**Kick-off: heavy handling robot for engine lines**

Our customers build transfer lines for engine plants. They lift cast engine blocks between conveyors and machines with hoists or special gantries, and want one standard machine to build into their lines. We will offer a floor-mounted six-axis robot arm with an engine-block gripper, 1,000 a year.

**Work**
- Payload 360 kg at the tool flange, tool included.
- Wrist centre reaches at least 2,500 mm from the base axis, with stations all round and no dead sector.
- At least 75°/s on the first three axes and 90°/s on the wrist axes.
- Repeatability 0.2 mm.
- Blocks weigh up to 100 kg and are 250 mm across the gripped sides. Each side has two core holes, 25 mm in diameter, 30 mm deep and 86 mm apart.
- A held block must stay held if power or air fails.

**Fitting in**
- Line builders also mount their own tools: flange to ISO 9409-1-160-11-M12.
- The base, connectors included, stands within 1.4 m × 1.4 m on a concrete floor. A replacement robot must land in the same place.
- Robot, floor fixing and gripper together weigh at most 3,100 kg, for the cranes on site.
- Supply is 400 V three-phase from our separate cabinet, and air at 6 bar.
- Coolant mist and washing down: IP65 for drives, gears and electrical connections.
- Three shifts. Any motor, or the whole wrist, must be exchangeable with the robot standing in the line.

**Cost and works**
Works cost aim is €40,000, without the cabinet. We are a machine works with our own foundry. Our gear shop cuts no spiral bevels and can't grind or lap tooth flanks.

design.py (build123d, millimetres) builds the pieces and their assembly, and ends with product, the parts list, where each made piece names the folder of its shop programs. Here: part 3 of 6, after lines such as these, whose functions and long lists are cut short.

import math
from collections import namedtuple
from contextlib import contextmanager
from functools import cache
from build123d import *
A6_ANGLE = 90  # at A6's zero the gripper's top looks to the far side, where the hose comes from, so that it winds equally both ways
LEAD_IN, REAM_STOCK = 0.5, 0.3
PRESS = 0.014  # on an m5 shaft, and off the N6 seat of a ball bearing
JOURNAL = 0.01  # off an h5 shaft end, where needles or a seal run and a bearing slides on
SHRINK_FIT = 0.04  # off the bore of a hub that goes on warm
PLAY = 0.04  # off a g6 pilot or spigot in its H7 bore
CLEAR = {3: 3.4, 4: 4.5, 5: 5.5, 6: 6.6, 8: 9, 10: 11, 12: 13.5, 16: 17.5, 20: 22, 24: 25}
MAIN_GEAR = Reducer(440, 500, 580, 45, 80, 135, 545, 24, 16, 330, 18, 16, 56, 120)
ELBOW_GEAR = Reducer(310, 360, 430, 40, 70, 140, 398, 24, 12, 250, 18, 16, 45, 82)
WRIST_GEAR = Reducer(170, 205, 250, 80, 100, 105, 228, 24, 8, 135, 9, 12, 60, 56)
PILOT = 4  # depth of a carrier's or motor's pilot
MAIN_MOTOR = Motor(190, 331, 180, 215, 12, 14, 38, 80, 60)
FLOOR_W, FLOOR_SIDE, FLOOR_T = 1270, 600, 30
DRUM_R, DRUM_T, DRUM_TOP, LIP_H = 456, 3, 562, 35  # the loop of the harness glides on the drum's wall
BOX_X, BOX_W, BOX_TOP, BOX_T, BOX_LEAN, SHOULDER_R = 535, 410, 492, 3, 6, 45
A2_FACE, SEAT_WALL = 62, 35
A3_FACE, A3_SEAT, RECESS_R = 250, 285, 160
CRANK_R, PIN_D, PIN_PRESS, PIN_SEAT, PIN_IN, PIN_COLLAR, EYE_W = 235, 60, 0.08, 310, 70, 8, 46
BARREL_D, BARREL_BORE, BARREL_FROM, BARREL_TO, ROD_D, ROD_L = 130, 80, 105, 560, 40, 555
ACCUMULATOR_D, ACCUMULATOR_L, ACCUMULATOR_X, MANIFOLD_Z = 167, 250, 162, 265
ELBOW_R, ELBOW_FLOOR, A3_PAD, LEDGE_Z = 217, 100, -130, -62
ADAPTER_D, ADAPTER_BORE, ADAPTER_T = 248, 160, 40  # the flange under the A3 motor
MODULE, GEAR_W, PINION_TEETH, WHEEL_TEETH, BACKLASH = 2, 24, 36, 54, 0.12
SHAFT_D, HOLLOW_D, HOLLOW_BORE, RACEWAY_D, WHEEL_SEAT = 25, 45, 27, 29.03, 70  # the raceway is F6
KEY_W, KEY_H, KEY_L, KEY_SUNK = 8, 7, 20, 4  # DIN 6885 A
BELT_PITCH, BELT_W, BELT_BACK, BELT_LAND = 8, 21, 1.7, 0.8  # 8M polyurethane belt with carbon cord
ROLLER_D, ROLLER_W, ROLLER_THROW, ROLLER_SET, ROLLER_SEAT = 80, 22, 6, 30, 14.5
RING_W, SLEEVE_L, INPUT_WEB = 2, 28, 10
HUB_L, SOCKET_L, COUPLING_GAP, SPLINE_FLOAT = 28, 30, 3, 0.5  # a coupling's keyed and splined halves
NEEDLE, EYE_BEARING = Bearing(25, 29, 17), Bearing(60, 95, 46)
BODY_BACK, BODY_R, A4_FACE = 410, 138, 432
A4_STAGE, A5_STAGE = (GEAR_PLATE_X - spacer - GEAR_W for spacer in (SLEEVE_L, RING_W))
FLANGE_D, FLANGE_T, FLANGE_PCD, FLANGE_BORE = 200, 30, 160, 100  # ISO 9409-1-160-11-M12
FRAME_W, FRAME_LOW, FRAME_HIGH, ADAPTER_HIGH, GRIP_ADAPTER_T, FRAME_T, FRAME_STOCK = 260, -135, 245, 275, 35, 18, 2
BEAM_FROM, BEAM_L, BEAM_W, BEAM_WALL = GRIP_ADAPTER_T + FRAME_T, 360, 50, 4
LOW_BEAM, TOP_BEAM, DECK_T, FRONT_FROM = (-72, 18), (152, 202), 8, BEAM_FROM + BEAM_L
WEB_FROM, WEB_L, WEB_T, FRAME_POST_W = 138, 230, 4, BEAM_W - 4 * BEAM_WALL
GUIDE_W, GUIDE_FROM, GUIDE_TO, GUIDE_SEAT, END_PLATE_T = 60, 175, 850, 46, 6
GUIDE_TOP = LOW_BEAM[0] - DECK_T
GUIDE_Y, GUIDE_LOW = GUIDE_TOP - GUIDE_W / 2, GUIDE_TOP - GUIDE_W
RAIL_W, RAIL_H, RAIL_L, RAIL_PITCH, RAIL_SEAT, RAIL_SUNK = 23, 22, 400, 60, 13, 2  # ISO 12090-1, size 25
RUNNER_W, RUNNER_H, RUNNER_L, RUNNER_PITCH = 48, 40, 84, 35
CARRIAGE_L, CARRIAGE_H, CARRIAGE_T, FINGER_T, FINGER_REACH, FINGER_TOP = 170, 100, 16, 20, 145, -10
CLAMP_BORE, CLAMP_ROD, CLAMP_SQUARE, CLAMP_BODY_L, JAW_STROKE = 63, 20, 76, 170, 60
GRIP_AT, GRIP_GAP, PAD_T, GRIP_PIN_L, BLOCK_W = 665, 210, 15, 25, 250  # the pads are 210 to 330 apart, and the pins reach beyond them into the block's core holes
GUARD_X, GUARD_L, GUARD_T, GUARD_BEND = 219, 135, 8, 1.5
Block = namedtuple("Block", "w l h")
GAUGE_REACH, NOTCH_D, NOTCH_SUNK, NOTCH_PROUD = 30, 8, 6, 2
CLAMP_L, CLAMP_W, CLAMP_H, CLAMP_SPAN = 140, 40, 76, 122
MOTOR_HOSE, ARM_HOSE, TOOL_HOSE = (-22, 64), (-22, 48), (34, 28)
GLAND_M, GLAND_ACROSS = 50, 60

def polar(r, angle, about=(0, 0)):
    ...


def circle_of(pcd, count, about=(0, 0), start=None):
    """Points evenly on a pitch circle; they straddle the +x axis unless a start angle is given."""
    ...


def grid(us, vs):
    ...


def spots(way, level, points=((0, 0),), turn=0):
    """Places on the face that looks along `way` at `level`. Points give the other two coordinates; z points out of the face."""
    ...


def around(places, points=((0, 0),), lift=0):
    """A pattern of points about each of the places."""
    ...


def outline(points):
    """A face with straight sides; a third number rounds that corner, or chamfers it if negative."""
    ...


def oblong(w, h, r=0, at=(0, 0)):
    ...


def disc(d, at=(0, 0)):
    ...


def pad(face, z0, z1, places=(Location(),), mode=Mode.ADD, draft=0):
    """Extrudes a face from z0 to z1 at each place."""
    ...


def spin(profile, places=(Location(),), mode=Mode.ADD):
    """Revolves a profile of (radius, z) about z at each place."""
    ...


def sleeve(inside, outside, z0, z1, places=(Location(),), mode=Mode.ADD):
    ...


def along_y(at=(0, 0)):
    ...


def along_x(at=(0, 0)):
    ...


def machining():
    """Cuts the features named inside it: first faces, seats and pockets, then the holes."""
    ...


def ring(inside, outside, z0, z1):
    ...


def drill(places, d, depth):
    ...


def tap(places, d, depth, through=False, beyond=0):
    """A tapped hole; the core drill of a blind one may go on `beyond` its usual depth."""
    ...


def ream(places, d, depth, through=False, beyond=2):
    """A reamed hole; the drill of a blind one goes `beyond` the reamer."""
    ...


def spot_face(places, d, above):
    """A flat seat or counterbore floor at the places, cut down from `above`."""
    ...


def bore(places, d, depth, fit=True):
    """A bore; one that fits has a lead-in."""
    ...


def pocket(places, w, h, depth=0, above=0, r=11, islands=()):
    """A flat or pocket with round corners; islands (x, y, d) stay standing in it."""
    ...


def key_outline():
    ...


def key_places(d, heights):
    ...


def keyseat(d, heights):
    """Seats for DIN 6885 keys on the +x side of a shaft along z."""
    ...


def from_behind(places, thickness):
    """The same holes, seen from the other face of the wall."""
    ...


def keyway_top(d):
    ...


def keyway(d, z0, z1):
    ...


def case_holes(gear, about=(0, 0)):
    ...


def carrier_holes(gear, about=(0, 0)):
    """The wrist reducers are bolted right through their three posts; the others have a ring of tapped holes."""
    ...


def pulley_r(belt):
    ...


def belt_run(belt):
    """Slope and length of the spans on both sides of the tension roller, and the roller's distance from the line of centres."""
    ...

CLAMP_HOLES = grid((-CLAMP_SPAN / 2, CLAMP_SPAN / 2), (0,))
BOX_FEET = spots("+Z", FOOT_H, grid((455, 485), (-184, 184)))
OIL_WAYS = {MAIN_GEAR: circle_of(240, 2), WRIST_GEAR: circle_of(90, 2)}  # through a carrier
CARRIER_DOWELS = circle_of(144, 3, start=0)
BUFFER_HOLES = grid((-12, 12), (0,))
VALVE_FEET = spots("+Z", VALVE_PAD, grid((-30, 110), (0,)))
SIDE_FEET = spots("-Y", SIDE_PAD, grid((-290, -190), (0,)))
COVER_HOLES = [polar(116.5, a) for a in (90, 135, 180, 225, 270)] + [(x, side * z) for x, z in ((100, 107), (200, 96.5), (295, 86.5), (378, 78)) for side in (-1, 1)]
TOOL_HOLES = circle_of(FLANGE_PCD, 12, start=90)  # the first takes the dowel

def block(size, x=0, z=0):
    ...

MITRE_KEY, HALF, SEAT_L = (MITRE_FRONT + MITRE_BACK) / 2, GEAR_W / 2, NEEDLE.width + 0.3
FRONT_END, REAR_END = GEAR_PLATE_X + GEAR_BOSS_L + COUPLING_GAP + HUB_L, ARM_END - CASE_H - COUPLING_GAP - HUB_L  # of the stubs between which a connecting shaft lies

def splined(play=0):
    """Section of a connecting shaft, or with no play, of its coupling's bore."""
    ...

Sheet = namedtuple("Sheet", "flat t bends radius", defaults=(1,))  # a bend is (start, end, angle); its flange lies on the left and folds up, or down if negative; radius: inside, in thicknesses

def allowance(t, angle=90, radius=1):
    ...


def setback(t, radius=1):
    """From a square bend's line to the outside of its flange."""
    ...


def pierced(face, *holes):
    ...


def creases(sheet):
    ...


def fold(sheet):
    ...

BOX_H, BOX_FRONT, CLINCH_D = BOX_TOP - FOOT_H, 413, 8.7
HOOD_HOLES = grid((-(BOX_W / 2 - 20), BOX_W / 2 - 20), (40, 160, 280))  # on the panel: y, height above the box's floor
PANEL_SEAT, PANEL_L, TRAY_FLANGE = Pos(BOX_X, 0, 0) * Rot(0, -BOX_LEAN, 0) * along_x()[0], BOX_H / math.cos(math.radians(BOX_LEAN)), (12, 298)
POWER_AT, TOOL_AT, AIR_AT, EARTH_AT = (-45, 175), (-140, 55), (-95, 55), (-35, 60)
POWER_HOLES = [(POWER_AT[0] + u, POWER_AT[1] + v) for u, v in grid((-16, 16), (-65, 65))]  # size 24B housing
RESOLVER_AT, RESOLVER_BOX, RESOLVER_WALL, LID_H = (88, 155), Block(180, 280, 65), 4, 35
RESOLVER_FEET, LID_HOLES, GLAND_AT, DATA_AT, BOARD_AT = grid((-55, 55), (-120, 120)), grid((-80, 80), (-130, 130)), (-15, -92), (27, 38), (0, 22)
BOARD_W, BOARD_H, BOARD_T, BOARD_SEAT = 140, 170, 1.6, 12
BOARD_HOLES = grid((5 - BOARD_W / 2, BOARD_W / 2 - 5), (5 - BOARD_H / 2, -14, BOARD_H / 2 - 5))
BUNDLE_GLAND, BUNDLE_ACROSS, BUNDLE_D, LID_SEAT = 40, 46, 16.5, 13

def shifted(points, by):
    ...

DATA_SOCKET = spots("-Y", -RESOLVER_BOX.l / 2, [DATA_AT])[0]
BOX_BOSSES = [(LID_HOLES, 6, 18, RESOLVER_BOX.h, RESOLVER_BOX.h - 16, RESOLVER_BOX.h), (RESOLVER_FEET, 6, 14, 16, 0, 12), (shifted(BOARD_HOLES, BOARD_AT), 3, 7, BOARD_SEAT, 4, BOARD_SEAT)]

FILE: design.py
def box_tray_sheet():
    """Floor and sides; the sides lean in toward the drum, and are rounded to the panel's shoulder."""
    s, (low, high) = setback(BOX_T), TRAY_FLANGE
    side, edge = BOX_W / 2 - s, BOX_X - s - 7

    def leaning(out, up):
        return polar(up, 90 + BOX_LEAN, polar(out, BOX_LEAN, (BOX_X, side - s)))

    def opposite(points):
        return [(x, -y, *r) for x, y, *r in points[::-1]]

    half = [(BOX_FRONT, side + BOX_H - s), (*leaning(0, PANEL_L), SHOULDER_R + 1), leaning(0, high + BOX_T), leaning(-s - 6, high + BOX_T), leaning(-s - 6, high),
            leaning(32 - 2 * s, high), leaning(32 - 2 * s, low), leaning(-s - 6, low), (edge, side + 5)]
    flat = pierced(outline(half + opposite(half)) - disc(2 * DRUM_R + 2), (7, [(p.position.X, p.position.Y) for p in BOX_FEET]))
    lines = [(BOX_FRONT, side), (edge, side)], [leaning(-s, high), leaning(-s, low)]
    return Sheet(flat, BOX_T, [(*ends, 90) for line in lines for ends in (line, opposite(line))])


def make_box_tray():
    with BuildPart() as tray:
        fold(box_tray_sheet())
        with machining():
            drill(around([PANEL_SEAT], HOOD_HOLES), CLINCH_D, BOX_T)
    return tray.part


def connector_panel_sheet():
    """Seen from inside the box: x is the base's -y, y is the height above the box's floor."""
    angle, radius = 90 - BOX_LEAN, SHOULDER_R / BOX_T
    s = SHOULDER_R * math.tan(math.radians(angle / 2)) - allowance(BOX_T, angle, radius) / 2
    line = PANEL_L - s
    axis = line + (PANEL_SEAT * Pos(0, PANEL_L)).position.X - s
    flat = oblong(BOX_W, axis - BOX_FRONT, at=(0, (axis - BOX_FRONT) / 2)) - disc(2 * DRUM_R + 2, (0, axis)) - oblong(36, 112, 3, (-POWER_AT[0], POWER_AT[1]))
    holes = [(7, HOOD_HOLES), (4.5, POWER_HOLES), (25.4, [TOOL_AT]), (16.4, [AIR_AT]), (8.4, [EARTH_AT]), (7, shifted(RESOLVER_FEET, RESOLVER_AT)), (56, shifted([GLAND_AT], RESOLVER_AT))]
    return Sheet(pierced(flat, *((d, [(-u, v) for u, v in points]) for d, points in holes)), BOX_T, [((-BOX_W / 2, line), (BOX_W / 2, line), angle)], radius)


def folded(sheet):
    with BuildPart() as part:
        fold(sheet)
    return part.part


def make_connector_panel():
    return folded(connector_panel_sheet())


def slot_cover_sheet():
    return Sheet(pierced(oblong(226, 190, 6, (0, 84)), (7, grid((-90, 90), (0,)))), BOX_T, [((-113, 90), (113, 90), 60)])


def make_slot_cover():
    return folded(slot_cover_sheet())


BRACKET_T, GLAND_HOLE, TAB = 4, GLAND_M + 0.4, 42
VALVE_GLAND = (-140, 65, 50)  # on the valve plate's upright tab
REGULATOR_AT, FOOT_HOLES = (70, -80), grid((-38, 38), (0,))


def foot_holes(at):
    return [(at[0] + u, at[1] + v) for u, v in FOOT_HOLES]


def valve_plate_sheet():
    s, (x, y, z) = setback(BRACKET_T), VALVE_GLAND
    line = x + s
    hole = line - z + s
    flat = outline([(190, -135, 8), (190, y + 15, 8), (-40, y + 15, 8), (-70, y + TAB, 8), (hole - TAB, y + TAB, 30), (hole - TAB, y - TAB, 30), (-100, y - TAB, 6), (-100, -135, 8)])
    return Sheet(pierced(flat, (9, [(p.position.X, p.position.Y) for p in VALVE_FEET]), (7, foot_holes(REGULATOR_AT)), (GLAND_HOLE, [(hole, y)])), BRACKET_T, [((line, y - TAB), (line, y + TAB), 90)])


def make_valve_plate():
    return folded(valve_plate_sheet())


JUNCTION_AT = (-205, -62)


def side_plate_sheet():
    flat = outline([(-335, -160, 15), (-140, -128, 15), (-140, 135, 15), (-310, 115, 15)]) - Pos(-292, -112) * Rot(0, 0, 50) * oblong(76, 32, 15)
    return Sheet(pierced(flat, (9, [(p.position.X, p.position.Z) for p in SIDE_FEET]), (7, foot_holes(JUNCTION_AT)), (22, grid((-280, -230, -180), (45, 88)))), BRACKET_T, [])


def make_side_plate():
    return folded(side_plate_sheet())


def make_resolver_board():
    with BuildPart() as board:
        pad(pierced(oblong(BOARD_W, BOARD_H), (3.2, BOARD_HOLES)), 0, BOARD_T)
    return board.part


# ======================================================================== Gripper
FRAME_HOLES, FRAME_DOWELS, FRAME_SCREW_SEAT = grid((-110, 110), (-95, 85, 225)), grid((0,), (-118, 225)), 8
ADAPTER_HOLES = circle_of(FLANGE_PCD, len(TOOL_HOLES), start=90 - A6_ANGLE)
GUARD_HOLES, GUARD_H = grid((80, 110), (15,)), 366
POST_AT, POST_H, POST_HOLES = (205, -72), 200, grid((-16, 16), (-50,))
HOSE_D, HOSE_CLAMP, HOSE_CLAMP_HOLES = 39, Block(32, 78, 58), grid((0,), (-30, 30))
TERMINAL_AT, VALVE_AT, SENSOR_AT, REST_AT, SPIGOT_DEPTH = (45, 125), (45, 265), (80, 190), (0, 374), 5  # x, z
GROMMET_AT, GROMMET_D, MODULE_FEET, SENSOR_FEET = (-48, 125), 48, grid((0,), (-54, 54)), grid((0,), (-124, 124))
GUIDE_HOLES, GUIDE_FRONT_HOLES, GUIDE_DOWELS = grid((-16, 16), (190, 220)), grid((-16, 16), (FRONT_FROM + FRAME_T / 2,)), grid((0,), (205, REST_AT[1]))
RAIL_X, RAIL_HOLES = GUIDE_W / 2 - RAIL_SUNK, grid((0,), [RAIL_PITCH * k for k in range(-3, 4)])
RAIL_SEATS = [spots(way, side * RAIL_X, [(GUIDE_Y, GUIDE_TO - RAIL_L / 2)])[0] for way, side in (("+X", 1), ("-X", -1))]
RUNNERS, RUNNER_HOLES = grid((0,), [side * (CARRIAGE_L - RUNNER_L) / 2 for side in (-1, 1)]), grid(*[(-RUNNER_PITCH / 2, RUNNER_PITCH / 2)] * 2)
END_PLATE_HOLES, REST_HOLES = grid((0,), (-16, 16)), grid((0,), (-20, 20))
FRONT_CLIP = spots("+Y", LOW_BEAM[1] + 6, [(-8, FRONT_FROM + FRAME_T / 2)], 90)
# side: that of its rail, and the way that its finger looks along z; face: the finger's when shut; axis and front: its cylinder's
Jaw = namedtuple("Jaw", "side face axis front")
NEAR_JAW = Jaw(1, GRIP_AT - GRIP_GAP / 2 - PAD_T, LOW_BEAM[0] + CLAMP_SQUARE / 2, FRONT_FROM - 3)
ROD_OUT = 10
FAR_JAW = Jaw(-1, GRIP_AT + GRIP_GAP / 2 + PAD_T, GUIDE_TOP + CLAMP_SQUARE / 2, GRIP_AT + GRIP_GAP / 2 + PAD_T - ROD_OUT)
PUSH_ROD_L = NEAR_JAW.face - FINGER_T - NEAR_JAW.front - ROD_OUT - JAW_STROKE
CLAMP_FEET = grid((-16, 16), (-155, -35))  # from a cylinder's front


def adapter_outline():
    return oblong(FRAME_W, ADAPTER_HIGH - FRAME_LOW, 6, (0, (ADAPTER_HIGH + FRAME_LOW) / 2))

def make_gripper_adapter():
    with BuildPart() as plate:
        pad(adapter_outline(), -SPIGOT_DEPTH, GRIP_ADAPTER_T)
        with machining():
            bore(spots("-Z", -SPIGOT_DEPTH), FLANGE_D, SPIGOT_DEPTH)
            ream(spots("-Z", 0, ADAPTER_HOLES[:1]), 12, 13, beyond=0)
            spot_face(spots("+Z", GRIP_ADAPTER_T - 13, ADAPTER_HOLES[1:]), 20, 13)
            drill(spots("+Z", GRIP_ADAPTER_T - 13, ADAPTER_HOLES[1:]), CLEAR[12], GRIP_ADAPTER_T - 13)
            spot_face(spots("-Z", FRAME_SCREW_SEAT, FRAME_HOLES), 20, FRAME_SCREW_SEAT + SPIGOT_DEPTH)
            drill(spots("-Z", FRAME_SCREW_SEAT, FRAME_HOLES), CLEAR[12], GRIP_ADAPTER_T - FRAME_SCREW_SEAT)
            ream(spots("+Z", GRIP_ADAPTER_T, FRAME_DOWELS), 10, 11)
            tap(spots("-Y", FRAME_LOW, GUARD_HOLES), 8, 18)
    return plate.part


def frame_base_outline():
    return oblong(FRAME_W + 8, FRAME_HIGH - FRAME_LOW, 25, (0, (FRAME_HIGH + FRAME_LOW) / 2))


def make_frame_base():
    with BuildPart() as plate:
        pad(frame_base_outline(), -FRAME_STOCK, FRAME_T)
        with machining():
            pocket(spots("-Z", 0, [(0, (FRAME_HIGH + FRAME_LOW) / 2)]), FRAME_W + 30, FRAME_HIGH - FRAME_LOW + 24, above=FRAME_STOCK)
            tap(spots("-Z", 0, FRAME_HOLES), 12, FRAME_T, through=True)
            ream(spots("-Z", 0, FRAME_DOWELS), 10, 11)
    return plate.part


def frame_front_outline():
    top = FRONT_CLIP[0].position.Y
    middle = (0, (GUIDE_TOP + top) / 2)
    return (oblong(FRAME_W + 8, top - GUIDE_TOP, 6, middle) - oblong(FRAME_W - 44, top - GUIDE_TOP - 2 * FRAME_T, 8, middle)).face()


def make_frame_front():
    with BuildPart() as plate:
        pad(frame_front_outline(), 0, FRAME_T)
        with machining():
            tap([Pos(0, 0, -FRONT_FROM) * place for place in spots("-Y", GUIDE_TOP, GUIDE_FRONT_HOLES) + FRONT_CLIP], 8, FRAME_T, through=True)
    return plate.part


def box_beam(height):
    with BuildPart() as beam:
        pad((oblong(BEAM_W, height, 2 * BEAM_WALL) - oblong(BEAM_W - 2 * BEAM_WALL, height - 2 * BEAM_WALL, BEAM_WALL)).face(), 0, BEAM_L)
    return beam.part


def make_low_beam():
    with BuildPart() as beam:
        add(box_beam(LOW_BEAM[1] - LOW_BEAM[0]))
        with machining():
            drill(spots("+X", BEAM_W / 2, grid((0,), (290, 335))), 20, BEAM_W)
    return beam.part


def make_top_beam():
    return box_beam(TOP_BEAM[1] - TOP_BEAM[0])


def web_outline(length):
    return oblong(TOP_BEAM[0] - LOW_BEAM[1], length)


def make_frame_web():
    with BuildPart() as web:
        pad(web_outline(WEB_L), 0, WEB_T)
    return web.part


def make_frame_post():
    with BuildPart() as post:
        pad(web_outline(FRAME_POST_W), 0, DECK_T)
    return post.part


def deck_outline():
    return oblong(FRAME_W - 28, BEAM_L, at=(0, BEAM_FROM + BEAM_L / 2))


def top_deck_outline():
    return pierced(deck_outline(), (GROMMET_D, [GROMMET_AT]))


def make_frame_deck():
    """Top of the frame; y runs along the gripper."""
    with BuildPart() as deck:
        pad(top_deck_outline(), 0, DECK_T)
        with machining():
            tap(around(spots("+Z", DECK_T, [TERMINAL_AT, VALVE_AT]), MODULE_FEET), 6, DECK_T, through=True)
    return deck.part


def make_frame_floor():
    with BuildPart() as floor:
        pad(deck_outline(), 0, DECK_T)
        with machining():
            tap(spots("+Z", DECK_T, shifted(SENSOR_FEET, SENSOR_AT)), 6, DECK_T, through=True)
            tap(spots("+Z", DECK_T, GUIDE_HOLES), 8, DECK_T, through=True)
            ream(spots("+Z", DECK_T, GUIDE_DOWELS), 10, DECK_T, through=True)
            drill(spots("+Z", DECK_T, clamp_feet(NEAR_JAW)), CLEAR[8], DECK_T)
    return floor.part


def clamp_feet(jaw):
    return shifted(CLAMP_FEET, (0, jaw.front))


def guide_screws(points):
    return spots("-Y", GUIDE_TOP - GUIDE_SEAT, points)


def guide_blank():
    with BuildPart() as bar:
        pad(oblong(GUIDE_W, GUIDE_W, at=(0, GUIDE_Y)), GUIDE_FROM, GUIDE_TO)
    return bar.part


def make_guide_beam():
    seats = guide_screws(GUIDE_HOLES + GUIDE_FRONT_HOLES + clamp_feet(NEAR_JAW) + clamp_feet(FAR_JAW))
    with BuildPart() as beam:
        add(guide_blank())
        with machining():
            pocket(RAIL_SEATS, RAIL_W + 0.1, RAIL_L + 24, above=RAIL_SUNK)
            tap(around(RAIL_SEATS, RAIL_HOLES), 6, 14)
            spot_face(seats, 15, GUIDE_W - GUIDE_SEAT)
            drill(seats, CLEAR[8], GUIDE_SEAT)
            ream(spots("+Y", GUIDE_TOP, GUIDE_DOWELS), 10, 13, beyond=0)
            tap(around(spots("-Y", GUIDE_LOW, [REST_AT]), REST_HOLES), 8, 20)
            tap(around(spots("+Z", GUIDE_TO, [(0, GUIDE_Y)]), END_PLATE_HOLES), 8, 23)
    return beam.part


def end_plate_outline():
    return pierced(oblong(2 * (RAIL_X + RAIL_H), GUIDE_W, 6), (CLEAR[8], END_PLATE_HOLES))


def make_guide_end_plate():
    """Keeps the runners on their rails while a cylinder is off."""
    with BuildPart() as plate:
        pad(end_plate_outline(), 0, END_PLATE_T)
    return plate.part


REST_W, REST_L, REST_H, REST_SEAT = 100, 80, 80, 54


def rest_blank():
    return block(Block(REST_W, REST_L, REST_H))


def make_rest_block():
    """The gripper stands on it when it is taken off."""
    with BuildPart() as rest:
        add(rest_blank())
        with machining():
            spot_face(spots("+Z", REST_SEAT, REST_HOLES), 15, REST_H - REST_SEAT)
            drill(spots("-Z", 0, REST_HOLES), CLEAR[8], REST_SEAT)
            drill(spots("+Y", REST_L / 2, grid((-20, 20), (REST_H - 14,))), 11, REST_L)
    return rest.part


def carriage_outline():
    """x is up from the rail's middle, y along it."""
    return oblong(CARRIAGE_H, CARRIAGE_L, at=((CARRIAGE_H - GUIDE_W) / 2, 0))


def make_jaw_carriage():
    with BuildPart() as plate:
        pad(carriage_outline(), -FRAME_STOCK, CARRIAGE_T)
        with machining():
            pocket(spots("-Z", 0, [((CARRIAGE_H - GUIDE_W) / 2, 0)]), CARRIAGE_H + 24, CARRIAGE_L + 24, above=FRAME_STOCK)
            drill(around(spots("-Z", 0, RUNNERS), RUNNER_HOLES), CLEAR[6], CARRIAGE_T)
    return plate.part


PAD_AT, GRIP_PINS, PAD_HOLES = (25 - FINGER_REACH, (FINGER_TOP + GUIDE_LOW) / 2), grid((0,), (-43, 43)), grid((0,), (-14, 14))
GRIP_SPIGOT_D, GRIP_SPIGOT_L = 20, 14


def finger_outline(jaw):
    """It reaches over the guide beam to the cylinder's rod; the near jaw's goes on, and down to its carriage."""
    inside, under, outside = RAIL_X + RUNNER_H - 6, GUIDE_TOP + 6, RAIL_X + RUNNER_H + CARRIAGE_T + 6
    leg = [(-FINGER_REACH, FINGER_TOP, 10), (-FINGER_REACH, GUIDE_LOW, 10), (-inside, GUIDE_LOW, 4), (-inside, under, 10)]
    bridge = [(inside, under, 10), (inside, GUIDE_LOW, 4), (outside, GUIDE_LOW, 4), (outside, FINGER_TOP, -24)]
    return outline(leg + (bridge if jaw is NEAR_JAW else [(26, under, 10), (26, FINGER_TOP, 10)]))


def pad_seat(jaw):
    return spots("+Z" if jaw.side > 0 else "-Z", 0, [PAD_AT])


def finger(jaw):
    """z = 0 is the face that carries the pad and the pins."""
    pins = around(pad_seat(jaw), GRIP_PINS)
    with BuildPart() as plate:
        pad(finger_outline(jaw), 0, -jaw.side * FINGER_T)
        with machining():
            bore(pins, GRIP_SPIGOT_D, GRIP_SPIGOT_L + 1)
            drill(from_behind(pins, FINGER_T), CLEAR[8], FINGER_T - GRIP_SPIGOT_L)
            tap(around(pad_seat(jaw), PAD_HOLES), 6, 12)
            drill(from_behind([Pos(-PAD_AT[0], jaw.axis - PAD_AT[1]) * pad_seat(jaw)[0]], FINGER_T), CLEAR[10], FINGER_T)
    return plate.part


def make_finger():
    return finger(FAR_JAW)


def make_bridge_finger():
    return finger(NEAR_JAW)


GRIP_PIN_PROFILE = [(0, -GRIP_SPIGOT_L), ((GRIP_SPIGOT_D - PLAY) / 2, -GRIP_SPIGOT_L, -LEAD_IN), ((GRIP_SPIGOT_D - PLAY) / 2, 0), (15, 0), (15, PAD_T - 2, -1), (11, PAD_T - 2, 1),
                    (11, PAD_T + GRIP_PIN_L - 10), (7, PAD_T + GRIP_PIN_L), (0, PAD_T + GRIP_PIN_L)]


def make_grip_pin():
    """Enters a core hole in the block's side: the four pins carry the block, and the pads only steady it."""
    with BuildPart() as pin:
        spin(GRIP_PIN_PROFILE)
        with machining():
            tap(spots("-Z", -GRIP_SPIGOT_L), 8, 17)
    return pin.part


def guard_sheet():
    """Shields the head and carries the hose post; the flat's y runs against the gripper's z."""
    s = setback(GUARD_T, GUARD_BEND)
    first = GUARD_X - s
    second = first + GUARD_H - 2 * s
    near, far = 10, 10 + GUARD_L
    flat = outline([(62, -32, 6), (170, -32, 6), (185, near), (second + 75, near, 6), (second + 75, far, 6), (160, far, 6), (115, near), (62, near, 6)])
    holes = (9, [(x, -z) for x, z in GUARD_HOLES]), (CLEAR[8], [(second + first - POST_AT[0] - v, -u - POST_AT[1]) for u, v in POST_HOLES])
    return Sheet(pierced(flat, *holes), GUARD_T, [((first, far), (first, near), 90), ((second, far), (second, near), 90)], GUARD_BEND)


def make_guard():
    return folded(guard_sheet())


# Three holders carry the tool hose. On the flat of each: where its clamp sits, and the way that the hose runs there
Perch = namedtuple("Perch", "at turn")
PERCH_W, POST_LEAN, ARM_HOLDER_RISE, WRIST_HOLDER_FALL, WRIST_HOLDER_TOP, HOLDER_SPACER_L = 82, 22, 30, 15, 135, 32
HOLDER_SETBACK = setback(GUARD_T, GUARD_BEND)
POST_NECK = POST_H - 3 * HOLDER_SETBACK
ARM_PERCH, WRIST_PERCH, POST_PERCH = Perch((-165, 25), 195), Perch((315, WRIST_HOLDER_TOP + 42), 54), Perch((POST_LEAN, POST_NECK + 56), 37)
WRIST_HOLDER_HOLES = COVER_HOLES[-3::2]


def perch_holes(perch):
    return [polar(v, perch.turn + 90, perch.at) for _, v in HOSE_CLAMP_HOLES]


def perch_seat(sheet, perch):
    seat = Pos(*perch.at, sheet.t) * Rot(0, 0, perch.turn)
    for bend in reversed(list(creases(sheet))):
        seat = bend.move * seat
    return seat


def arm_holder_sheet():
    """Lies on the forearm's twin clamp; its tongue sends the hose up into its arch."""
    def tongue(along, side):
        return polar(side * PERCH_W / 2, ARM_PERCH.turn + 90, polar(along, ARM_PERCH.turn, ARM_PERCH.at))

    end, edge = CLAMP_L / 2 + 6, CLAMP_W / 2
    flat = outline([(end, -edge, 6), (end, edge, 6), (0, edge, 30), (*tongue(-100, -1), 15), (*tongue(20, -1), 8), (*tongue(20, 1), 8), (*tongue(-85, 1), 4), (-end, -edge, 6)])
    return Sheet(pierced(flat, (CLEAR[8], CLAMP_HOLES + perch_holes(ARM_PERCH))), GUARD_T, [(tongue(-55, 1), tongue(-55, -1), ARM_HOLDER_RISE)], GUARD_BEND)


def make_arm_hose_holder():
    return folded(arm_holder_sheet())


def wrist_holder_sheet():
    """An angle on two of the belt cover's screws, where the hose comes down behind the wrist"""
    (x, y), line, back = WRIST_PERCH.at, WRIST_HOLDER_TOP - HOLDER_SETBACK, WRIST_HOLDER_HOLES[1][0] + 18
    left, right = x - PERCH_W / 2, x + PERCH_W / 2
    flat = outline([(left, 60, 8), (back, 60, 8), (back, 96, 8), (right, 96, 8), (right, y + 38, 8), (left, y + 38, 8)])
    return Sheet(pierced(flat, (CLEAR[8], WRIST_HOLDER_HOLES + perch_holes(WRIST_PERCH))), GUARD_T, [((left, line), (right, line), -90 - WRIST_HOLDER_FALL)], GUARD_BEND)


def make_wrist_hose_holder():
    return folded(wrist_holder_sheet())


def hose_post_sheet():
    """Its foot lies on the guard. The upright tapers and leans forward; its head turns outward, so that the hose passes beside the wrist when A5 folds back."""
    def side(s):
        neck, head = POST_LEAN + s * 22, POST_LEAN + s * 38
        return [(s * 34, -64, 5), (s * 34, 30), (neck, POST_NECK - 25), (neck, POST_NECK + 15), (head, POST_NECK + 15, 6), (head, POST_PERCH.at[1] + 42, 12)]

    flat = pierced(outline(side(1) + side(-1)[::-1]), (CLEAR[8], POST_HOLES + perch_holes(POST_PERCH)))
    return Sheet(flat, GUARD_T, [((-34, -HOLDER_SETBACK), (34, -HOLDER_SETBACK), 90), ((POST_LEAN - 22, POST_NECK), (POST_LEAN + 22, POST_NECK), -90)], GUARD_BEND)


def make_hose_post():
    return folded(hose_post_sheet())


# ======================================================================== Bought: standard parts
HEAD_D = {3: 5.5, 4: 7, 5: 8.5, 6: 10, 8: 13, 10: 16, 12: 18, 16: 24}
SOCKET = {3: 2.5, 4: 3, 5: 4, 6: 5, 8: 6, 10: 8, 12: 10, 16: 14}
EARTH_STUD_L, CONTACT_T, NUT_H = 45, 1.4, 6.8


def hexagon(across):
    return outline(circle_of(across / math.cos(math.radians(30)), 6, start=0))


@cache
def make_cap_screw(d, length):
    with BuildPart() as screw:
        spin([(0, -length), (d / 2, -length, -min(0.6, 0.1 * d)), (d / 2, 0), (HEAD_D[d] / 2, 0), (HEAD_D[d] / 2, d, -0.1 * d), (0, d)])
        pad(hexagon(SOCKET[d]), 0.45 * d, d, mode=Mode.SUBTRACT)
    return screw.part


def make_hold_down_bolt():
    with BuildPart() as bolt:
        pad(hexagon(36), 0, 15)
        spin([(0, -75), (12, -75, -0.6), (12, 0), (0, 0)])
    return bolt.part


def make_nut(d, across, height):
    with BuildPart() as nut:
        pad(pierced(hexagon(across), (d, [(0, 0)])), 0, height)
    return nut.part


def turned(profile):
    with BuildPart() as part:
        spin(profile)
    return part.part


def make_lock_nut():
    """ISO 7040 M6."""
    with BuildPart() as nut:
        add(make_nut(6, 10, 5.2))
        spin([(3, 5.2), (4.7, 5.2), (4, 7), (3, 7)])
    return nut.part


def make_clinch_nut():
    return turned([(3, -0.9), (CLINCH_D / 2, -0.9), (CLINCH_D / 2, 0), (5.5, 0), (5.5, 4), (3, 4)])


def make_spacer(d, outside, width):
    return turned(ring(d + 0.1, outside, 0, width))


def make_circlip(clip):
    with BuildPart() as circlip:
        sleeve(*sorted((clip.groove, clip.rim)), 0, clip.t)
        pad(oblong(clip.groove, 0.12 * clip.groove, at=(clip.groove / 2, 0)), 0, clip.t, mode=Mode.SUBTRACT)
    return circlip.part


def make_connecting_shaft(end):
    """Drawn spline bar, sold cut to length; it floats between its two couplings."""
    bar = splined(2 * PLAY)
    with BuildPart() as shaft:
        pad(bar, FRONT_END + SPLINE_FLOAT, end - SPLINE_FLOAT)
    return shaft.part


def make_dowel(d, length):
    return turned([(0, 0), (d / 2, 0, -0.6), (d / 2, length, -0.6), (0, length)])


def make_earth_stud():
    return turned([(0, -EARTH_STUD_L), (4, -EARTH_STUD_L, -0.6), (4, 0, -0.6), (0, 0)])


def make_anchor():
    """A bonded stud with its washer and nut, drawn above the concrete only"""
    with BuildPart() as anchor:
        spin([(0, -FLOOR_T), (10, -FLOOR_T), (10, 0), (18.5, 0), (18.5, 3), (10, 3), (10, 42, -1), (0, 42)])
        pad(hexagon(30), 3, 21)
    return anchor.part


def make_key():
    with BuildPart() as key:
        pad(key_outline(), 0, KEY_H)
    return key.part


def raceway(b, gap, edge):
    land, groove, mid = b.bore / 2 + 0.16 * (b.outside - b.bore) + gap, 0.05 * (b.outside - b.bore), b.width / 2
    return [(land, edge), (land, mid - 2 * groove), (land - groove, mid - groove), (land - groove, mid + groove), (land, mid + 2 * groove), (land, b.width - edge)]


def make_inner_ring(b):
    return turned([(b.bore / 2, 0, -0.5), *raceway(b, 0, 0), (b.bore / 2, b.width, -0.5)])


def make_outer_ring(b):
    """With its balls and seals."""
    r, w = b.outside / 2, b.width
    return turned([(r - 3, 0.3), (r - 3, 0), (r, 0, -0.5), (r, w, -0.5), (r - 3, w), (r - 3, w - 0.3), *raceway(b, 0.03, 0.3)[::-1]])


LIP_PRESS = 0.5


def make_shaft_seal(b):
    """Its open side, +z, faces the oil; the lip is drawn at its free diameter."""
    lip, r, t = b.bore / 2 - LIP_PRESS, (b.outside + 0.25) / 2, min(2, (b.outside - b.bore) / 7)  # DIN 3760 press allowance
    return turned([(lip + 0.75 * t, 0), (r, 0), (r, b.width, -0.5), (r - t, b.width), (r - t, t), (lip + 1.5 * t, t), (lip + 0.75 * t, b.width - t / 2), (lip, b.width - t)])


def make_needle_bearing(b):
    """A cage of needles that run on the shaft and in the bore themselves."""
    return turned([(b.bore / 2, 0), (b.outside / 2, 0, -0.5), (b.outside / 2, b.width, -0.5), (b.bore / 2, b.width)])


def make_oil_plug():
    with BuildPart() as plug:
        spin([(0, -12), (9, -12, -0.6), (9, 0), (11.5, 0), (11.5, 4, -0.5), (0, 4)])
        pad(hexagon(8), -3.5, 4, mode=Mode.SUBTRACT)
    return plug.part


def make_taper_plug():
    with BuildPart() as plug:
        spin([(0, -10), (9, -10, -0.6), (9, 0, -0.6), (0, 0)])
        pad(hexagon(8), -5, 0, mode=Mode.SUBTRACT)
    return plug.part


def make_gauge_cartridge():
    """Its pin is drawn lifted; the zeroing gauge, screwed on in place of the cap, presses it into the notch."""
    tip = NOTCH_PROUD + 1 - GAUGE_REACH
    with BuildPart() as gauge:
        spin([(0, tip), (2, tip + 2), (2, -16), (4, -16), (4, 0), (12, 0), (12, 5), (10, 5), (10, 14, -1), (0, 14)])
        pad(oblong(2, 22), 12, 14, mode=Mode.SUBTRACT)
    return gauge.part


def make_notch_pin():
    with BuildPart() as pin:
        spin([(0, -NOTCH_SUNK), ((NOTCH_D + PRESS) / 2, -NOTCH_SUNK, -LEAD_IN), ((NOTCH_D + PRESS) / 2, NOTCH_PROUD, -1), (0, NOTCH_PROUD)])
        pad(outline([(0, NOTCH_PROUD - 1.5), (2, NOTCH_PROUD + 0.5), (-2, NOTCH_PROUD + 0.5)]), -NOTCH_D, NOTCH_D, along_x(), Mode.SUBTRACT)
    return pin.part


BELT_TOOTH = [(-2.7, 0), (-1.3, 3.4), (1.3, 3.4), (2.7, 0)]


def make_belt(belt):
    (slope, span, _), r = belt_run(belt), pulley_r(belt)
    wrap, bend = r * (math.pi + slope), ROLLER_D / 2 + BELT_BACK
    legs = [(belt.centres, 0), (wrap, -r), (span, 0), (2 * slope * bend, bend), (span, 0), (wrap, -r)]  # length, radius to the left

    def point(s, inward):
        at, heading = (0, r), 0
        for length, radius in legs:
            run = max(0, min(s, length))
            turn = math.degrees(run / radius) if radius else 0
            at = polar(radius, heading + turn - 90, polar(radius, heading + 90, at)) if radius else polar(run, heading, at)
            s, heading = s - length, heading + turn
        return polar(inward, heading - 90, at)

    with BuildPart() as part:
        with BuildSketch(mode=Mode.PRIVATE) as back:
            with BuildLine():
                for k, (length, radius) in enumerate(legs):
                    start, middle, end = (point(sum(leg[0] for leg in legs[:k]) + share * length, -BELT_BACK) for share in (0, 0.5, 1))
                    ThreePointArc(start, middle, end) if radius else Line(start, end)
            make_face()
        pad(back.face(), (GEAR_W - BELT_W) / 2, (GEAR_W + BELT_W) / 2)
        pad(outline([point((k + 0.5) * BELT_PITCH + u, BELT_LAND + deep) for k in range(belt.teeth) for u, deep in BELT_TOOTH]), 0, GEAR_W, mode=Mode.SUBTRACT)
    return part.part


def make_pulley(belt, d, flanged=False):
    """The flanged one drives, at the far end of the belt's straight span."""
    r, start = pulley_r(belt), belt.centres if flanged else 0
    rim = [polar(r - BELT_LAND - 1.1 * deep, 90 - math.degrees(((k + 0.5) * BELT_PITCH + 1.1 * u - start) / r)) for k in range(belt.pulley) for u, deep in BELT_TOOTH]
    with BuildPart() as pulley:
        pad(outline(rim), 0, GEAR_W)
        if flanged:
            sleeve(0, 2 * r + 7, 0, 1, [Location(), Pos(0, 0, GEAR_W - 1)])
        sleeve(0, d - SHRINK_FIT, 0, GEAR_W, mode=Mode.SUBTRACT)
        keyway(d, 0, GEAR_W)
        set_screw = spots("+X", keyway_top(d) + 6, [(0, HALF)])  # M6 x 6, on the key
        sleeve(0, 6, 0, r, set_screw, Mode.SUBTRACT)
        pad(hexagon(3), -3, 0, set_screw, Mode.SUBTRACT)
    return pulley.part


def make_tension_roller():
    """Its hub is turned about the screw with a hexagon key. Hub, balls and rim are one piece"""
    with BuildPart() as roller:
        spin([(0, 0), (15, 0), (15, 0.5), (ROLLER_D / 2, 0.5), (ROLLER_D / 2, ROLLER_W - 0.5), (15, ROLLER_W - 0.5), (15, ROLLER_W), (0, ROLLER_W)], [Pos(ROLLER_THROW, 0)])
        spin([(0, 0), (4.2, 0), (4.2, ROLLER_SEAT), (7, ROLLER_SEAT), (7, ROLLER_W), (0, ROLLER_W)], mode=Mode.SUBTRACT)
        pad(hexagon(6), ROLLER_SEAT, ROLLER_W, [Pos(ROLLER_THROW + 8, 0)], Mode.SUBTRACT)
    return roller.part


# ======================================================================== Bought: reducers, with no teeth drawn
def race_r(g):
    return g.face / 2 + 0.28 * (g.body - g.face)


def crank_places(g):
    return circle_of(2 * g.crank, 3, start=0)


def planet_d(g):
    return 2 * g.crank - g.input - 1


def posts(g, grow=0):
    """The three posts that join the carrier's flanges through the discs."""
    low, high, half = 0.33 * g.face - grow, 0.46 * g.face + grow, 0.17 * g.face + grow
    return outline([(low, -half), (0.92 * high, -half), (high, 0), (0.92 * high, half), (low, half)]), [Rot(0, 0, a) for a in (60, 180, 300)]


def make_reducer_case(g):
    race, pins, r, L = race_r(g) + 0.03, g.face / 2 + 3, (g.body - PLAY) / 2, g.length
    with BuildPart() as case:
        spin([(race, 6), (r, 6, -1), (r, g.z0), (g.flange / 2, g.z0, -1), (g.flange / 2, g.z1, -1), (r, g.z1), (r, L, -1), (race, L),
              (race, 0.65 * L - 0.05), (pins, 0.65 * L - 0.05), (pins, 0.36 * L + 0.05), (race, 0.36 * L + 0.05)])
        sleeve(0, CLEAR[g.case_m], g.z0, g.z1, spots("+Z", 0, case_holes(g)), Mode.SUBTRACT)
    return case.part


def make_reducer_carrier(g):
    r, L, holes = (g.face - PLAY) / 2, g.length, spots("+Z", 0, carrier_holes(g))
    with BuildPart() as carrier:
        spin([(g.input / 2 + 0.06, 0), (r, 0, -1), (r, 0.36 * L), (g.input / 2 + 0.06, 0.36 * L)])
        post, thirds = posts(g)
        pad(post, 0.36 * L, 0.65 * L, thirds)
        sleeve(g.input + 0.12, 2 * r, 0.65 * L, L)
        spin([(0, 0.24 * L), (0.05 * g.face, 0.24 * L), (0.05 * g.face, 0.85 * L), (planet_d(g) / 2 + 2, 0.85 * L), (planet_d(g) / 2 + 2, L), (0, L)], spots("+Z", 0, crank_places(g)), Mode.SUBTRACT)
        if g is WRIST_GEAR:
            spin([(0, 0), (6.5, 0), (6.5, L - 13), (9.5, L - 13), (9.5, L), (0, L)], holes, Mode.SUBTRACT)
            sleeve(0, 10, 0, 11, spots("+Z", 0, CARRIER_DOWELS), Mode.SUBTRACT)
        else:
            sleeve(0, g.out_m, 0, 2 * g.out_m, holes, Mode.SUBTRACT)
        if g in OIL_WAYS:
            sleeve(0, g.out_m - 2, 0, 0.36 * L, spots("+Z", 0, OIL_WAYS[g]), Mode.SUBTRACT)
    return carrier.part


def make_main_bearing(g):
    return turned(ring(g.face - PLAY, 2 * race_r(g), 0, 0.18 * g.length))


def make_reducer_seal(g):
    """Radial lip seal; the lip is drawn at its free diameter."""
    lip, out, high = g.face / 2 - LIP_PRESS, race_r(g) + 0.03, 0.15 * g.length
    return turned([(lip + 2, 7), (out, 7), (out, high), (out - 2, high), (out - 2, 9), (lip + 3.5, 9), (lip + 1.5, high), (lip, high - 1)])


ECCENTRIC = 2


def make_cycloid_disc(g):
    with BuildPart() as wheel:
        pad(pierced(disc(g.face + 1.5, (ECCENTRIC, 0)), (g.input + 8, [(ECCENTRIC, 0)]), (0.16 * g.face, [(x + ECCENTRIC, y) for x, y in crank_places(g)])), 0, 0.125 * g.length)
        post, thirds = posts(g, 2)
        pad(post, 0, g.length, thirds, Mode.SUBTRACT)
    return wheel.part


def make_crankshaft(g):
    L = g.length
    with BuildPart() as crank:
        spin([(0, 0.24 * L), (0.05 * g.face, 0.24 * L), (0.05 * g.face, 0.86 * L), (planet_d(g) / 2, 0.86 * L), (planet_d(g) / 2, 0.97 * L), (0, 0.97 * L)])
        for turn, z in ((0, 0.375), (120, 0.51)):
            pad(disc(0.16 * g.face, polar(ECCENTRIC, turn)), z * L, (z + 0.125) * L)
    return crank.part


def spline(grow=0):
    """ISO 14 spline, 8 x 32 x 38."""
    return outline([polar(r + grow, 45 * k + a * (1 + grow / 2)) for k in range(8) for r, a in ((16, -11), (19, -9), (19, 9), (16, 11))])


DRAW_SEAT = 20  # from the motor shaft's end to the head of the screw that draws the input gear on


def make_reducer_cover(g):
    r, L = (g.body - PLAY) / 2 - 1, g.length
    with BuildPart() as cover:
        spin([(0, L + 0.5), (race_r(g) + 2, L + 0.5), (race_r(g) + 2, L), (r, L), (r, L + 2.5), (0, L + 2.5)])
        sleeve(0, 110, L, L + 3, spots("+Z", 0, circle_of(280, 6)), Mode.SUBTRACT)
    return cover.part


def make_main_input():
    r, end, tip = MAIN_GEAR.input / 2, MAIN_GEAR.length - 0.5, MAIN_MOTOR.shaft_l - SEAT_WALL
    with BuildPart() as gear:
        spin([(5.5, -20), (r, -20, -1), (r, end, -1), (8.5, end), (8.5, tip + DRAW_SEAT), (5.5, tip + DRAW_SEAT)])
        pad(spline(0.03), -20, tip, mode=Mode.SUBTRACT)
    return gear.part


def make_elbow_input():
    """Its gear end passes beside the A4 connecting shaft, so the motor comes off with the wrist in place."""
    motor, r, hub = A3_FACE - A3_PAD + ADAPTER_T, ELBOW_GEAR.input / 2, MAIN_GEAR.input / 2
    tip = motor - MAIN_MOTOR.shaft_l
    with BuildPart() as gear:
        spin([(5.5, tip - DRAW_SEAT), (8.5, tip - DRAW_SEAT), (8.5, 10), (r, 10, -1), (r, ELBOW_GEAR.length + 28), (15, ELBOW_GEAR.length + 41),
              (15, tip - 23), (hub, tip - 10), (hub, motor - 15, -1), (5.5, motor - 15)])
        pad(spline(0.03), tip, motor, mode=Mode.SUBTRACT)
    return gear.part


def input_bearings(g):
    sleeve(g.input - 2, g.input + 3, 0.36 * g.length + 0.05, 0.65 * g.length - 0.05)


def make_a4_input():
    wheel, r, seat, inside = A4_STAGE - A4_FACE, WRIST_GEAR.input / 2, (WHEEL_SEAT - JOURNAL) / 2, HOLLOW_D / 2 + 3.5
    with BuildPart() as gear:
        spin([(inside, 3), (r, 3), (r, wheel - 6), (seat + 3, wheel - 6), (seat + 3, wheel), (seat, wheel), (seat, wheel + GEAR_W, -1), (inside, wheel + GEAR_W)])
        input_bearings(WRIST_GEAR)
        with machining():
            keyseat(WHEEL_SEAT, [wheel + HALF])
    return gear.part


def make_keyed_input(g, shaft_end, side):
    """Slides on its keyed shaft; a screw from the `side` beyond the shaft's end draws it tight."""
    mouth, far = (3, g.length - 2)[::side]
    seat, r = shaft_end + side * INPUT_WEB, (SHAFT_D + PLAY) / 2
    with BuildPart() as gear:
        spin([(r, mouth, -LEAD_IN), (g.input / 2, mouth), (g.input / 2, far), (7.5, far), (7.5, seat), (4.5, seat), (4.5, shaft_end), (r, shaft_end)])
        input_bearings(g)
        keyway(SHAFT_D, mouth, shaft_end)
    return gear.part


# ======================================================================== Bought: servo motors
CAP_L, SOCKET_Y, SOCKET_UP = 42, 22, 24
STATOR, ROTOR = 0.42, 0.25  # radii, as shares of the flange's side


def motor_socket(m, side):
    """Mouth of the angled power (1) or resolver (-1) socket; it looks toward the flange."""
    return Pos(m.square / 2 - 6 + SOCKET_UP, side * SOCKET_Y, m.length - CAP_L - 16 - m.brake) * Rot(180, 0, 0)


def motor_section(m):
    """Square, with room at the corners for the screws."""
    a, b = m.square / 2 - 6, m.pcd / math.sqrt(8) - m.screw
    return outline([(c * x - s * y, s * x + c * y, *r) for c, s in ((1, 0), (0, 1), (-1, 0), (0, -1)) for x, y, *r in ((a, b - 4), (b, b, m.screw / 2), (b - 4, a))])


def make_motor_housing(m):
    end, room, seat = m.length - CAP_L, STATOR * m.square, m.shaft + 6
    with BuildPart() as housing:
        pad(oblong(m.square, m.square, 0.1 * m.square), 0, m.flange)
        pad(motor_section(m), m.flange, end)
        spin([(0, -PILOT), ((m.pilot - PLAY) / 2, -PILOT, -1), ((m.pilot - PLAY) / 2, 0), (0, 0)])
        for side in (1, -1):
            pad(oblong(SOCKET_UP + 15, 28, 5, ((15 - SOCKET_UP) / 2 - 1, 0)), -42, -14, [motor_socket(m, side)])
            sleeve(0, 23, -14, 0, [motor_socket(m, side)])
        spin([(0, -PILOT), (m.shaft / 2 + 4, -PILOT), (m.shaft / 2 + 4, 6), (seat, 6), (seat, 26), (room, 26), (room, end - 22), (seat, end - 22), (seat, end - 4), (m.shaft / 2 + 4, end - 4),
              (m.shaft / 2 + 4, end), (0, end)], mode=Mode.SUBTRACT)
        sleeve(0, CLEAR[m.screw], 0, m.flange, spots("+Z", 0, circle_of(m.pcd, 4)), Mode.SUBTRACT)
    return housing.part


def make_motor_cap(m):
    end = m.length - CAP_L
    with BuildPart() as cap:
        pad(motor_section(m), end, end + 16)
        spin([(0, end), (0.34 * m.square, end), (0.32 * m.square, m.length - 10, 5), (22, m.length - 10), (20, m.length, 3), (0, m.length)])
        sleeve(0, 56, end, end + 24, mode=Mode.SUBTRACT)
        screw_heads = spots("+Z", end + 16, circle_of(0.81 * m.square, 4))
        sleeve(0, HEAD_D[5], 0, 5, screw_heads)
        pad(hexagon(SOCKET[5]), 2, 5, screw_heads, Mode.SUBTRACT)
    return cap.part


def stack_end(m):
    return m.length - CAP_L - 46 - m.brake


def make_motor_stator(m):
    out, gap, end = STATOR * m.square, ROTOR * m.square + 0.6, stack_end(m)
    return turned([(gap + 3, 30, 4), (out - 4, 30, 4), (out - 4, 44), (out, 44), (out, end), (out - 4, end), (out - 4, end + 14, 4), (gap + 3, end + 14, 4), (gap + 3, end), (gap, end), (gap, 44), (gap + 3, 44)])


def make_motor_rotor(m):
    journal, end = m.shaft / 2 + 2.5, m.length - CAP_L
    with BuildPart() as rotor:
        spin([(0, -6), (journal, -6), (journal, 24.05), (journal + 3, 24.05), (journal + 3, 44), (ROTOR * m.square, 44), (ROTOR * m.square, stack_end(m)), (journal + 3, stack_end(m)),
              (journal + 3, end - 28 - m.brake), (0.3 * m.square, end - 28 - m.brake), (0.3 * m.square, end - 22 - m.brake), (journal + 3, end - 22 - m.brake),  # brake disc
              (journal + 3, end - 22.05), (journal, end - 22.05), (journal, end - 2), (12, end - 2), (12, end + 21), (0, end + 21)])
        if m is MAIN_MOTOR:
            pad(spline(), -m.shaft_l, -6)
            sleeve(0, 10, -m.shaft_l, 25 - m.shaft_l, mode=Mode.SUBTRACT)
        else:
            spin([(0, -m.shaft_l), ((m.shaft + PRESS) / 2, -m.shaft_l, -1), ((m.shaft + PRESS) / 2, -6), (0, -6)])
            pad(key_outline(), 0, KEY_H, key_places(m.shaft, [HALF - m.shaft_l]))
    return rotor.part


def make_motor_brake(m):
    return turned(ring(m.shaft + 16, 2 * STATOR * m.square, m.length - CAP_L - 21.7 - m.brake, m.length - CAP_L - 22))


def make_motor_bearing(m):
    return turned(ring(m.shaft + 5.06, 2 * m.shaft + 12, 0, 18))


def make_resolver(m):
    return turned(ring(24.6, 56, m.length - CAP_L, m.length - CAP_L + 20))


# ======================================================================== Bought: counterbalance, with z from the rear pivot to the rod's eye
def eye(z):
    sleeve(EYE_BEARING.outside - PRESS, 124, -EYE_W / 2, EYE_W / 2, along_y((0, z)))


def make_balance_cylinder():
    with BuildPart() as cylinder:
        sleeve(0, BARREL_D, BARREL_FROM, BARREL_TO)
        pad(oblong(146, 146, 16), 0, 26, [Pos(0, 0, BARREL_FROM - 6), Pos(0, 0, BARREL_TO - 26)])
        pad(oblong(70, EYE_W - 4), 50, BARREL_FROM)
        eye(0)
        sleeve(0, 60, BARREL_TO, BARREL_TO + 8)
        tie_rods = spots("+Z", 0, grid((-57, 57), (-57, 57)))
        sleeve(0, 14, BARREL_FROM, BARREL_TO, tie_rods)
        pad(hexagon(21), BARREL_TO, BARREL_TO + 12, tie_rods)
        pad(oblong(130, 60, 6, (115, 0)), MANIFOLD_Z - 25, MANIFOLD_Z + 25)  # manifold of the accumulators
        spin([(0, 0), (7, 0), (7, 58), (25, 58), (25, 82, 2), (0, 82)], spots("+Y", 30, [(110, MANIFOLD_Z)]))  # pressure gauge
        pad(hexagon(22), 0, 16, spots("+Y", 30, [(ACCUMULATOR_X - 8, MANIFOLD_Z)]))  # burst disc
        bleed_valve = spots("+X", 180, [(0, MANIFOLD_Z)])  # on the manifold's end, between the accumulators
        pad(hexagon(19), 0, 14, bleed_valve)
        spin([(0, 0), (7, 0), (7, 32, -1), (0, 32)], bleed_valve)
        spin([(0, BARREL_FROM + 15), (BARREL_BORE / 2, BARREL_FROM + 15), (BARREL_BORE / 2, BARREL_TO - 55), (ROD_D / 2 + 0.04, BARREL_TO - 55), (ROD_D / 2 + 0.04, BARREL_TO + 8),
              (0, BARREL_TO + 8)], mode=Mode.SUBTRACT)
        sleeve(0, 18, MANIFOLD_Z - 25, MANIFOLD_Z + 25, [Pos(ACCUMULATOR_X, 0)], Mode.SUBTRACT)
    return cylinder.part


def make_accumulator():
    r, top = ACCUMULATOR_D / 2, ACCUMULATOR_L
    return turned([(0, -16), (9, -16), (9, 0), (20, 0), (20, 16), (r, 30, 55), (r, top - 15, 72), (10, top - 10), (10, top), (0, top)])


def make_balance_rod():
    with BuildPart() as rod:
        spin([(0, -ROD_L), (BARREL_BORE / 2 - 0.04, -ROD_L), (BARREL_BORE / 2 - 0.04, 30 - ROD_L), (ROD_D / 2, 30 - ROD_L), (ROD_D / 2, -52), (0, -52)])
        eye(0)
    return rod.part

def make_rod_bellows():
    """Drawn pushed together; it stretches with the rod"""
    folds = [(34, BARREL_TO)] + [(34 + 8 * (k % 2), BARREL_TO + 10 + 5 * k) for k in range(9)]
    return turned(folds + [(ROD_D / 2 + 0.5, BARREL_TO + 50), (ROD_D / 2 + 0.5, BARREL_TO + 48)] + [(r - 4.3, z) for r, z in folds[-2::-1]])


# ======================================================================== Bought: fittings
BUFFER_SEAT = 10


def make_buffer(size):
    with BuildPart() as buffer:
        pad(oblong(size.w, size.l, 2), 0, size.h)
        spin([(0, 0), (3.3, 0), (3.3, BUFFER_SEAT), (5.5, BUFFER_SEAT), (5.5, size.h), (0, size.h)], spots("+Z", 0, BUFFER_HOLES), Mode.SUBTRACT)
    return buffer.part


def make_buffer_pad():
    return turned([(0, -10), (4, -10, -0.5), (4, 0), (20, 0), (20, 20, 2), (0, 20)])


def make_conduit_clamp(hose):
    with BuildPart() as clamp:
        pad(pierced(oblong(CLAMP_L, CLAMP_H, 2, (0, CLAMP_H / 2)), *((d, [(x, CLAMP_H / 2)]) for x, d in (hose, TOOL_HOSE))), -CLAMP_W / 2, CLAMP_W / 2, spots("-Y", 0))
        sleeve(0, CLEAR[8], 0, CLAMP_H, spots("+Z", 0, CLAMP_HOLES), Mode.SUBTRACT)
    return clamp.part


CLIP_D, SMALL_CLIP_D = 24, 14


def clip_eye(d):
    return 0, 16 + d / 2, 4 + d / 2


def make_cable_clip(d):
    with BuildPart() as clip:
        pad(pierced(oblong(20, 28 + d / 2, 4, (0, 4 + d / 4)), (CLEAR[8], [(0, 0)])), 0, 3)
        sleeve(d, d + 7, -10, 10, along_x(clip_eye(d)[1:]))
    return clip.part


def make_bulkhead(d, across, inside, out, back):
    """A socket, gland or air union that a nut holds in a panel; its collar lies on z = 0."""
    with BuildPart() as fitting:
        sleeve(0, d, -back, out)
        pad(hexagon(across), 0, 6)
        if inside:
            sleeve(0, inside, -back, out, mode=Mode.SUBTRACT)
    return fitting.part


def make_power_socket():
    with BuildPart() as socket:
        pad(pierced(oblong(45, 142, 4), (4, grid((-16, 16), (-65, 65)))), 0, 7)
        pad(oblong(43, 118, 5), 7, 29)
        pad(oblong(35, 110, 3), -16, 0)
        pad(oblong(35, 110, 3), 14, 29, mode=Mode.SUBTRACT)
        sleeve(0, 7, -27, 27, spots("+X", 0, grid((-35, 35), (10.5,))))
    return socket.part


def make_resolver_box():
    (w, l, h), t = RESOLVER_BOX, RESOLVER_WALL
    with BuildPart() as box:
        pad(oblong(w, l, 10), 0, h)
        pad(oblong(w - 2 * t, l - 2 * t, 6), t, h, mode=Mode.SUBTRACT)
        for points, d, boss, top, z0, z1 in BOX_BOSSES:
            sleeve(0, boss, 0, top, spots("+Z", 0, points))
            sleeve(0, d, z0, z1, spots("+Z", 0, points), Mode.SUBTRACT)
        sleeve(0, BUNDLE_GLAND + 0.4, 0, t, [Pos(*GLAND_AT)], Mode.SUBTRACT)
        sleeve(0, 25.4, -t, 0, [DATA_SOCKET], Mode.SUBTRACT)
    return box.part


def make_box_lid():
    """With a foamed-in gasket that isn't drawn"""
    (w, l, _), t, corners = RESOLVER_BOX, RESOLVER_WALL, spots("+Z", 0, LID_HOLES)
    with BuildPart() as lid:
        pad(oblong(w, l, 10), 0, LID_H)
        fillet(lid.faces().sort_by(Axis.Z)[-1].edges(), 3)
        pad(oblong(w - 2 * t, l - 2 * t, 6), 0, LID_H - t, mode=Mode.SUBTRACT)
        sleeve(0, 18, 0, LID_H - t, corners)
        spin([(0, 0), (3.3, 0), (3.3, LID_SEAT), (5.5, LID_SEAT), (5.5, LID_H), (0, LID_H)], corners, Mode.SUBTRACT)
    return lid.part


def make_module(w, l, h, ports):
    """A regulator or wiring box, held by two sunk screws, with its ports on top."""
    with BuildPart() as module:
        pad(oblong(w, l, 6), 0, h)
        sleeve(0, 18, h, h + 10, spots("+Z", 0, ports))
        spin([(0, 0), (3.3, 0), (3.3, 12), (6, 12), (6, h), (0, h)], spots("+Z", 0, FOOT_HOLES), Mode.SUBTRACT)
    return module.part


HOSE_CLAMP_SEAT = 42


def make_hose_clamp():
    """The hose runs along x."""
    w, l, h = HOSE_CLAMP
    with BuildPart() as clamp:
        pad(oblong(w, l, 6), 0, HOSE_CLAMP_SEAT)
        spin([(0, -w / 2), (h / 2 - 2, -w / 2, 3), (h / 2 - 2, w / 2, 3), (0, w / 2)], along_x((0, h / 2)))
        sleeve(0, HOSE_D, -w, w, along_x((0, h / 2)), Mode.SUBTRACT)
        spin([(0, 0), (4.5, 0), (4.5, HOSE_CLAMP_SEAT), (7.5, HOSE_CLAMP_SEAT), (7.5, h), (0, h)], spots("+Z", 0, HOSE_CLAMP_HOLES), Mode.SUBTRACT)
    return clamp.part


def make_grommet():
    r = GROMMET_D / 2
    return turned([(r - 4, -DECK_T - 3, 2), (r + 2, -DECK_T - 3, 1), (r + 2, -DECK_T), (r, -DECK_T), (r, 0), (r + 4, 0), (r + 4, 3, 2), (r - 4, 3, 2)])


# ======================================================================== Bought: the gripper's guides, cylinders, valves and boxes
def rail_section(play=0):
    w, h = RAIL_W / 2 + play, RAIL_H + play
    half = [(w, 0), (w, 7), (w - 3, 10), (w - 3, 14 - play), (w, 17 - play), (w, h, -2)]
    return outline(half + [(-x, *rest) for x, *rest in half[::-1]])


def make_guide_rail():
    with BuildPart() as rail:
        pad(rail_section(), -RAIL_L / 2, RAIL_L / 2, spots("-Y", 0))
        spin([(0, 0), (3.5, 0), (3.5, RAIL_SEAT), (5.5, RAIL_SEAT), (5.5, RAIL_H), (0, RAIL_H)], spots("+Z", 0, RAIL_HOLES), Mode.SUBTRACT)
    return rail.part


def make_runner_block():
    with BuildPart() as runner:
        pad(oblong(RUNNER_W, 58), 5.5, RUNNER_H)
        pad(oblong(RUNNER_W - 2, RUNNER_L, 2), 6, RUNNER_H - 4)  # end caps with their wipers
        pad(rail_section(0.05), -RUNNER_L, RUNNER_L, spots("-Y", 0), Mode.SUBTRACT)
        sleeve(0, 6, RUNNER_H - 11, RUNNER_H, spots("+Z", 0, RUNNER_HOLES), Mode.SUBTRACT)
    return runner.part


# A clamp cylinder's origin is the middle of its front; its ports are elbows that look back
PISTON_BACK, PISTON_L, CLAMP_FOOT_DEPTH, ROD_THREAD_L = 26 - CLAMP_BODY_L, 14, 18, 28
LOCK_AT, LOCK_D, LOCK_DEPTH = -30, 36, 20
LOCK_SEAT = spots("+Y", CLAMP_SQUARE / 2, [(0, LOCK_AT)])
CLAMP_PORTS = {name: spots("-Z", z - 20, [(x, CLAMP_SQUARE / 2 + y)])[0] for name, (x, y, z) in {"out": (16, 14, -156), "in": (-16, 14, -66), "lock": (0, 40, LOCK_AT - 12)}.items()}
CLAMP_SENSOR = spots("-Z", -136, [(0, CLAMP_SQUARE / 2 + 6)])[0]
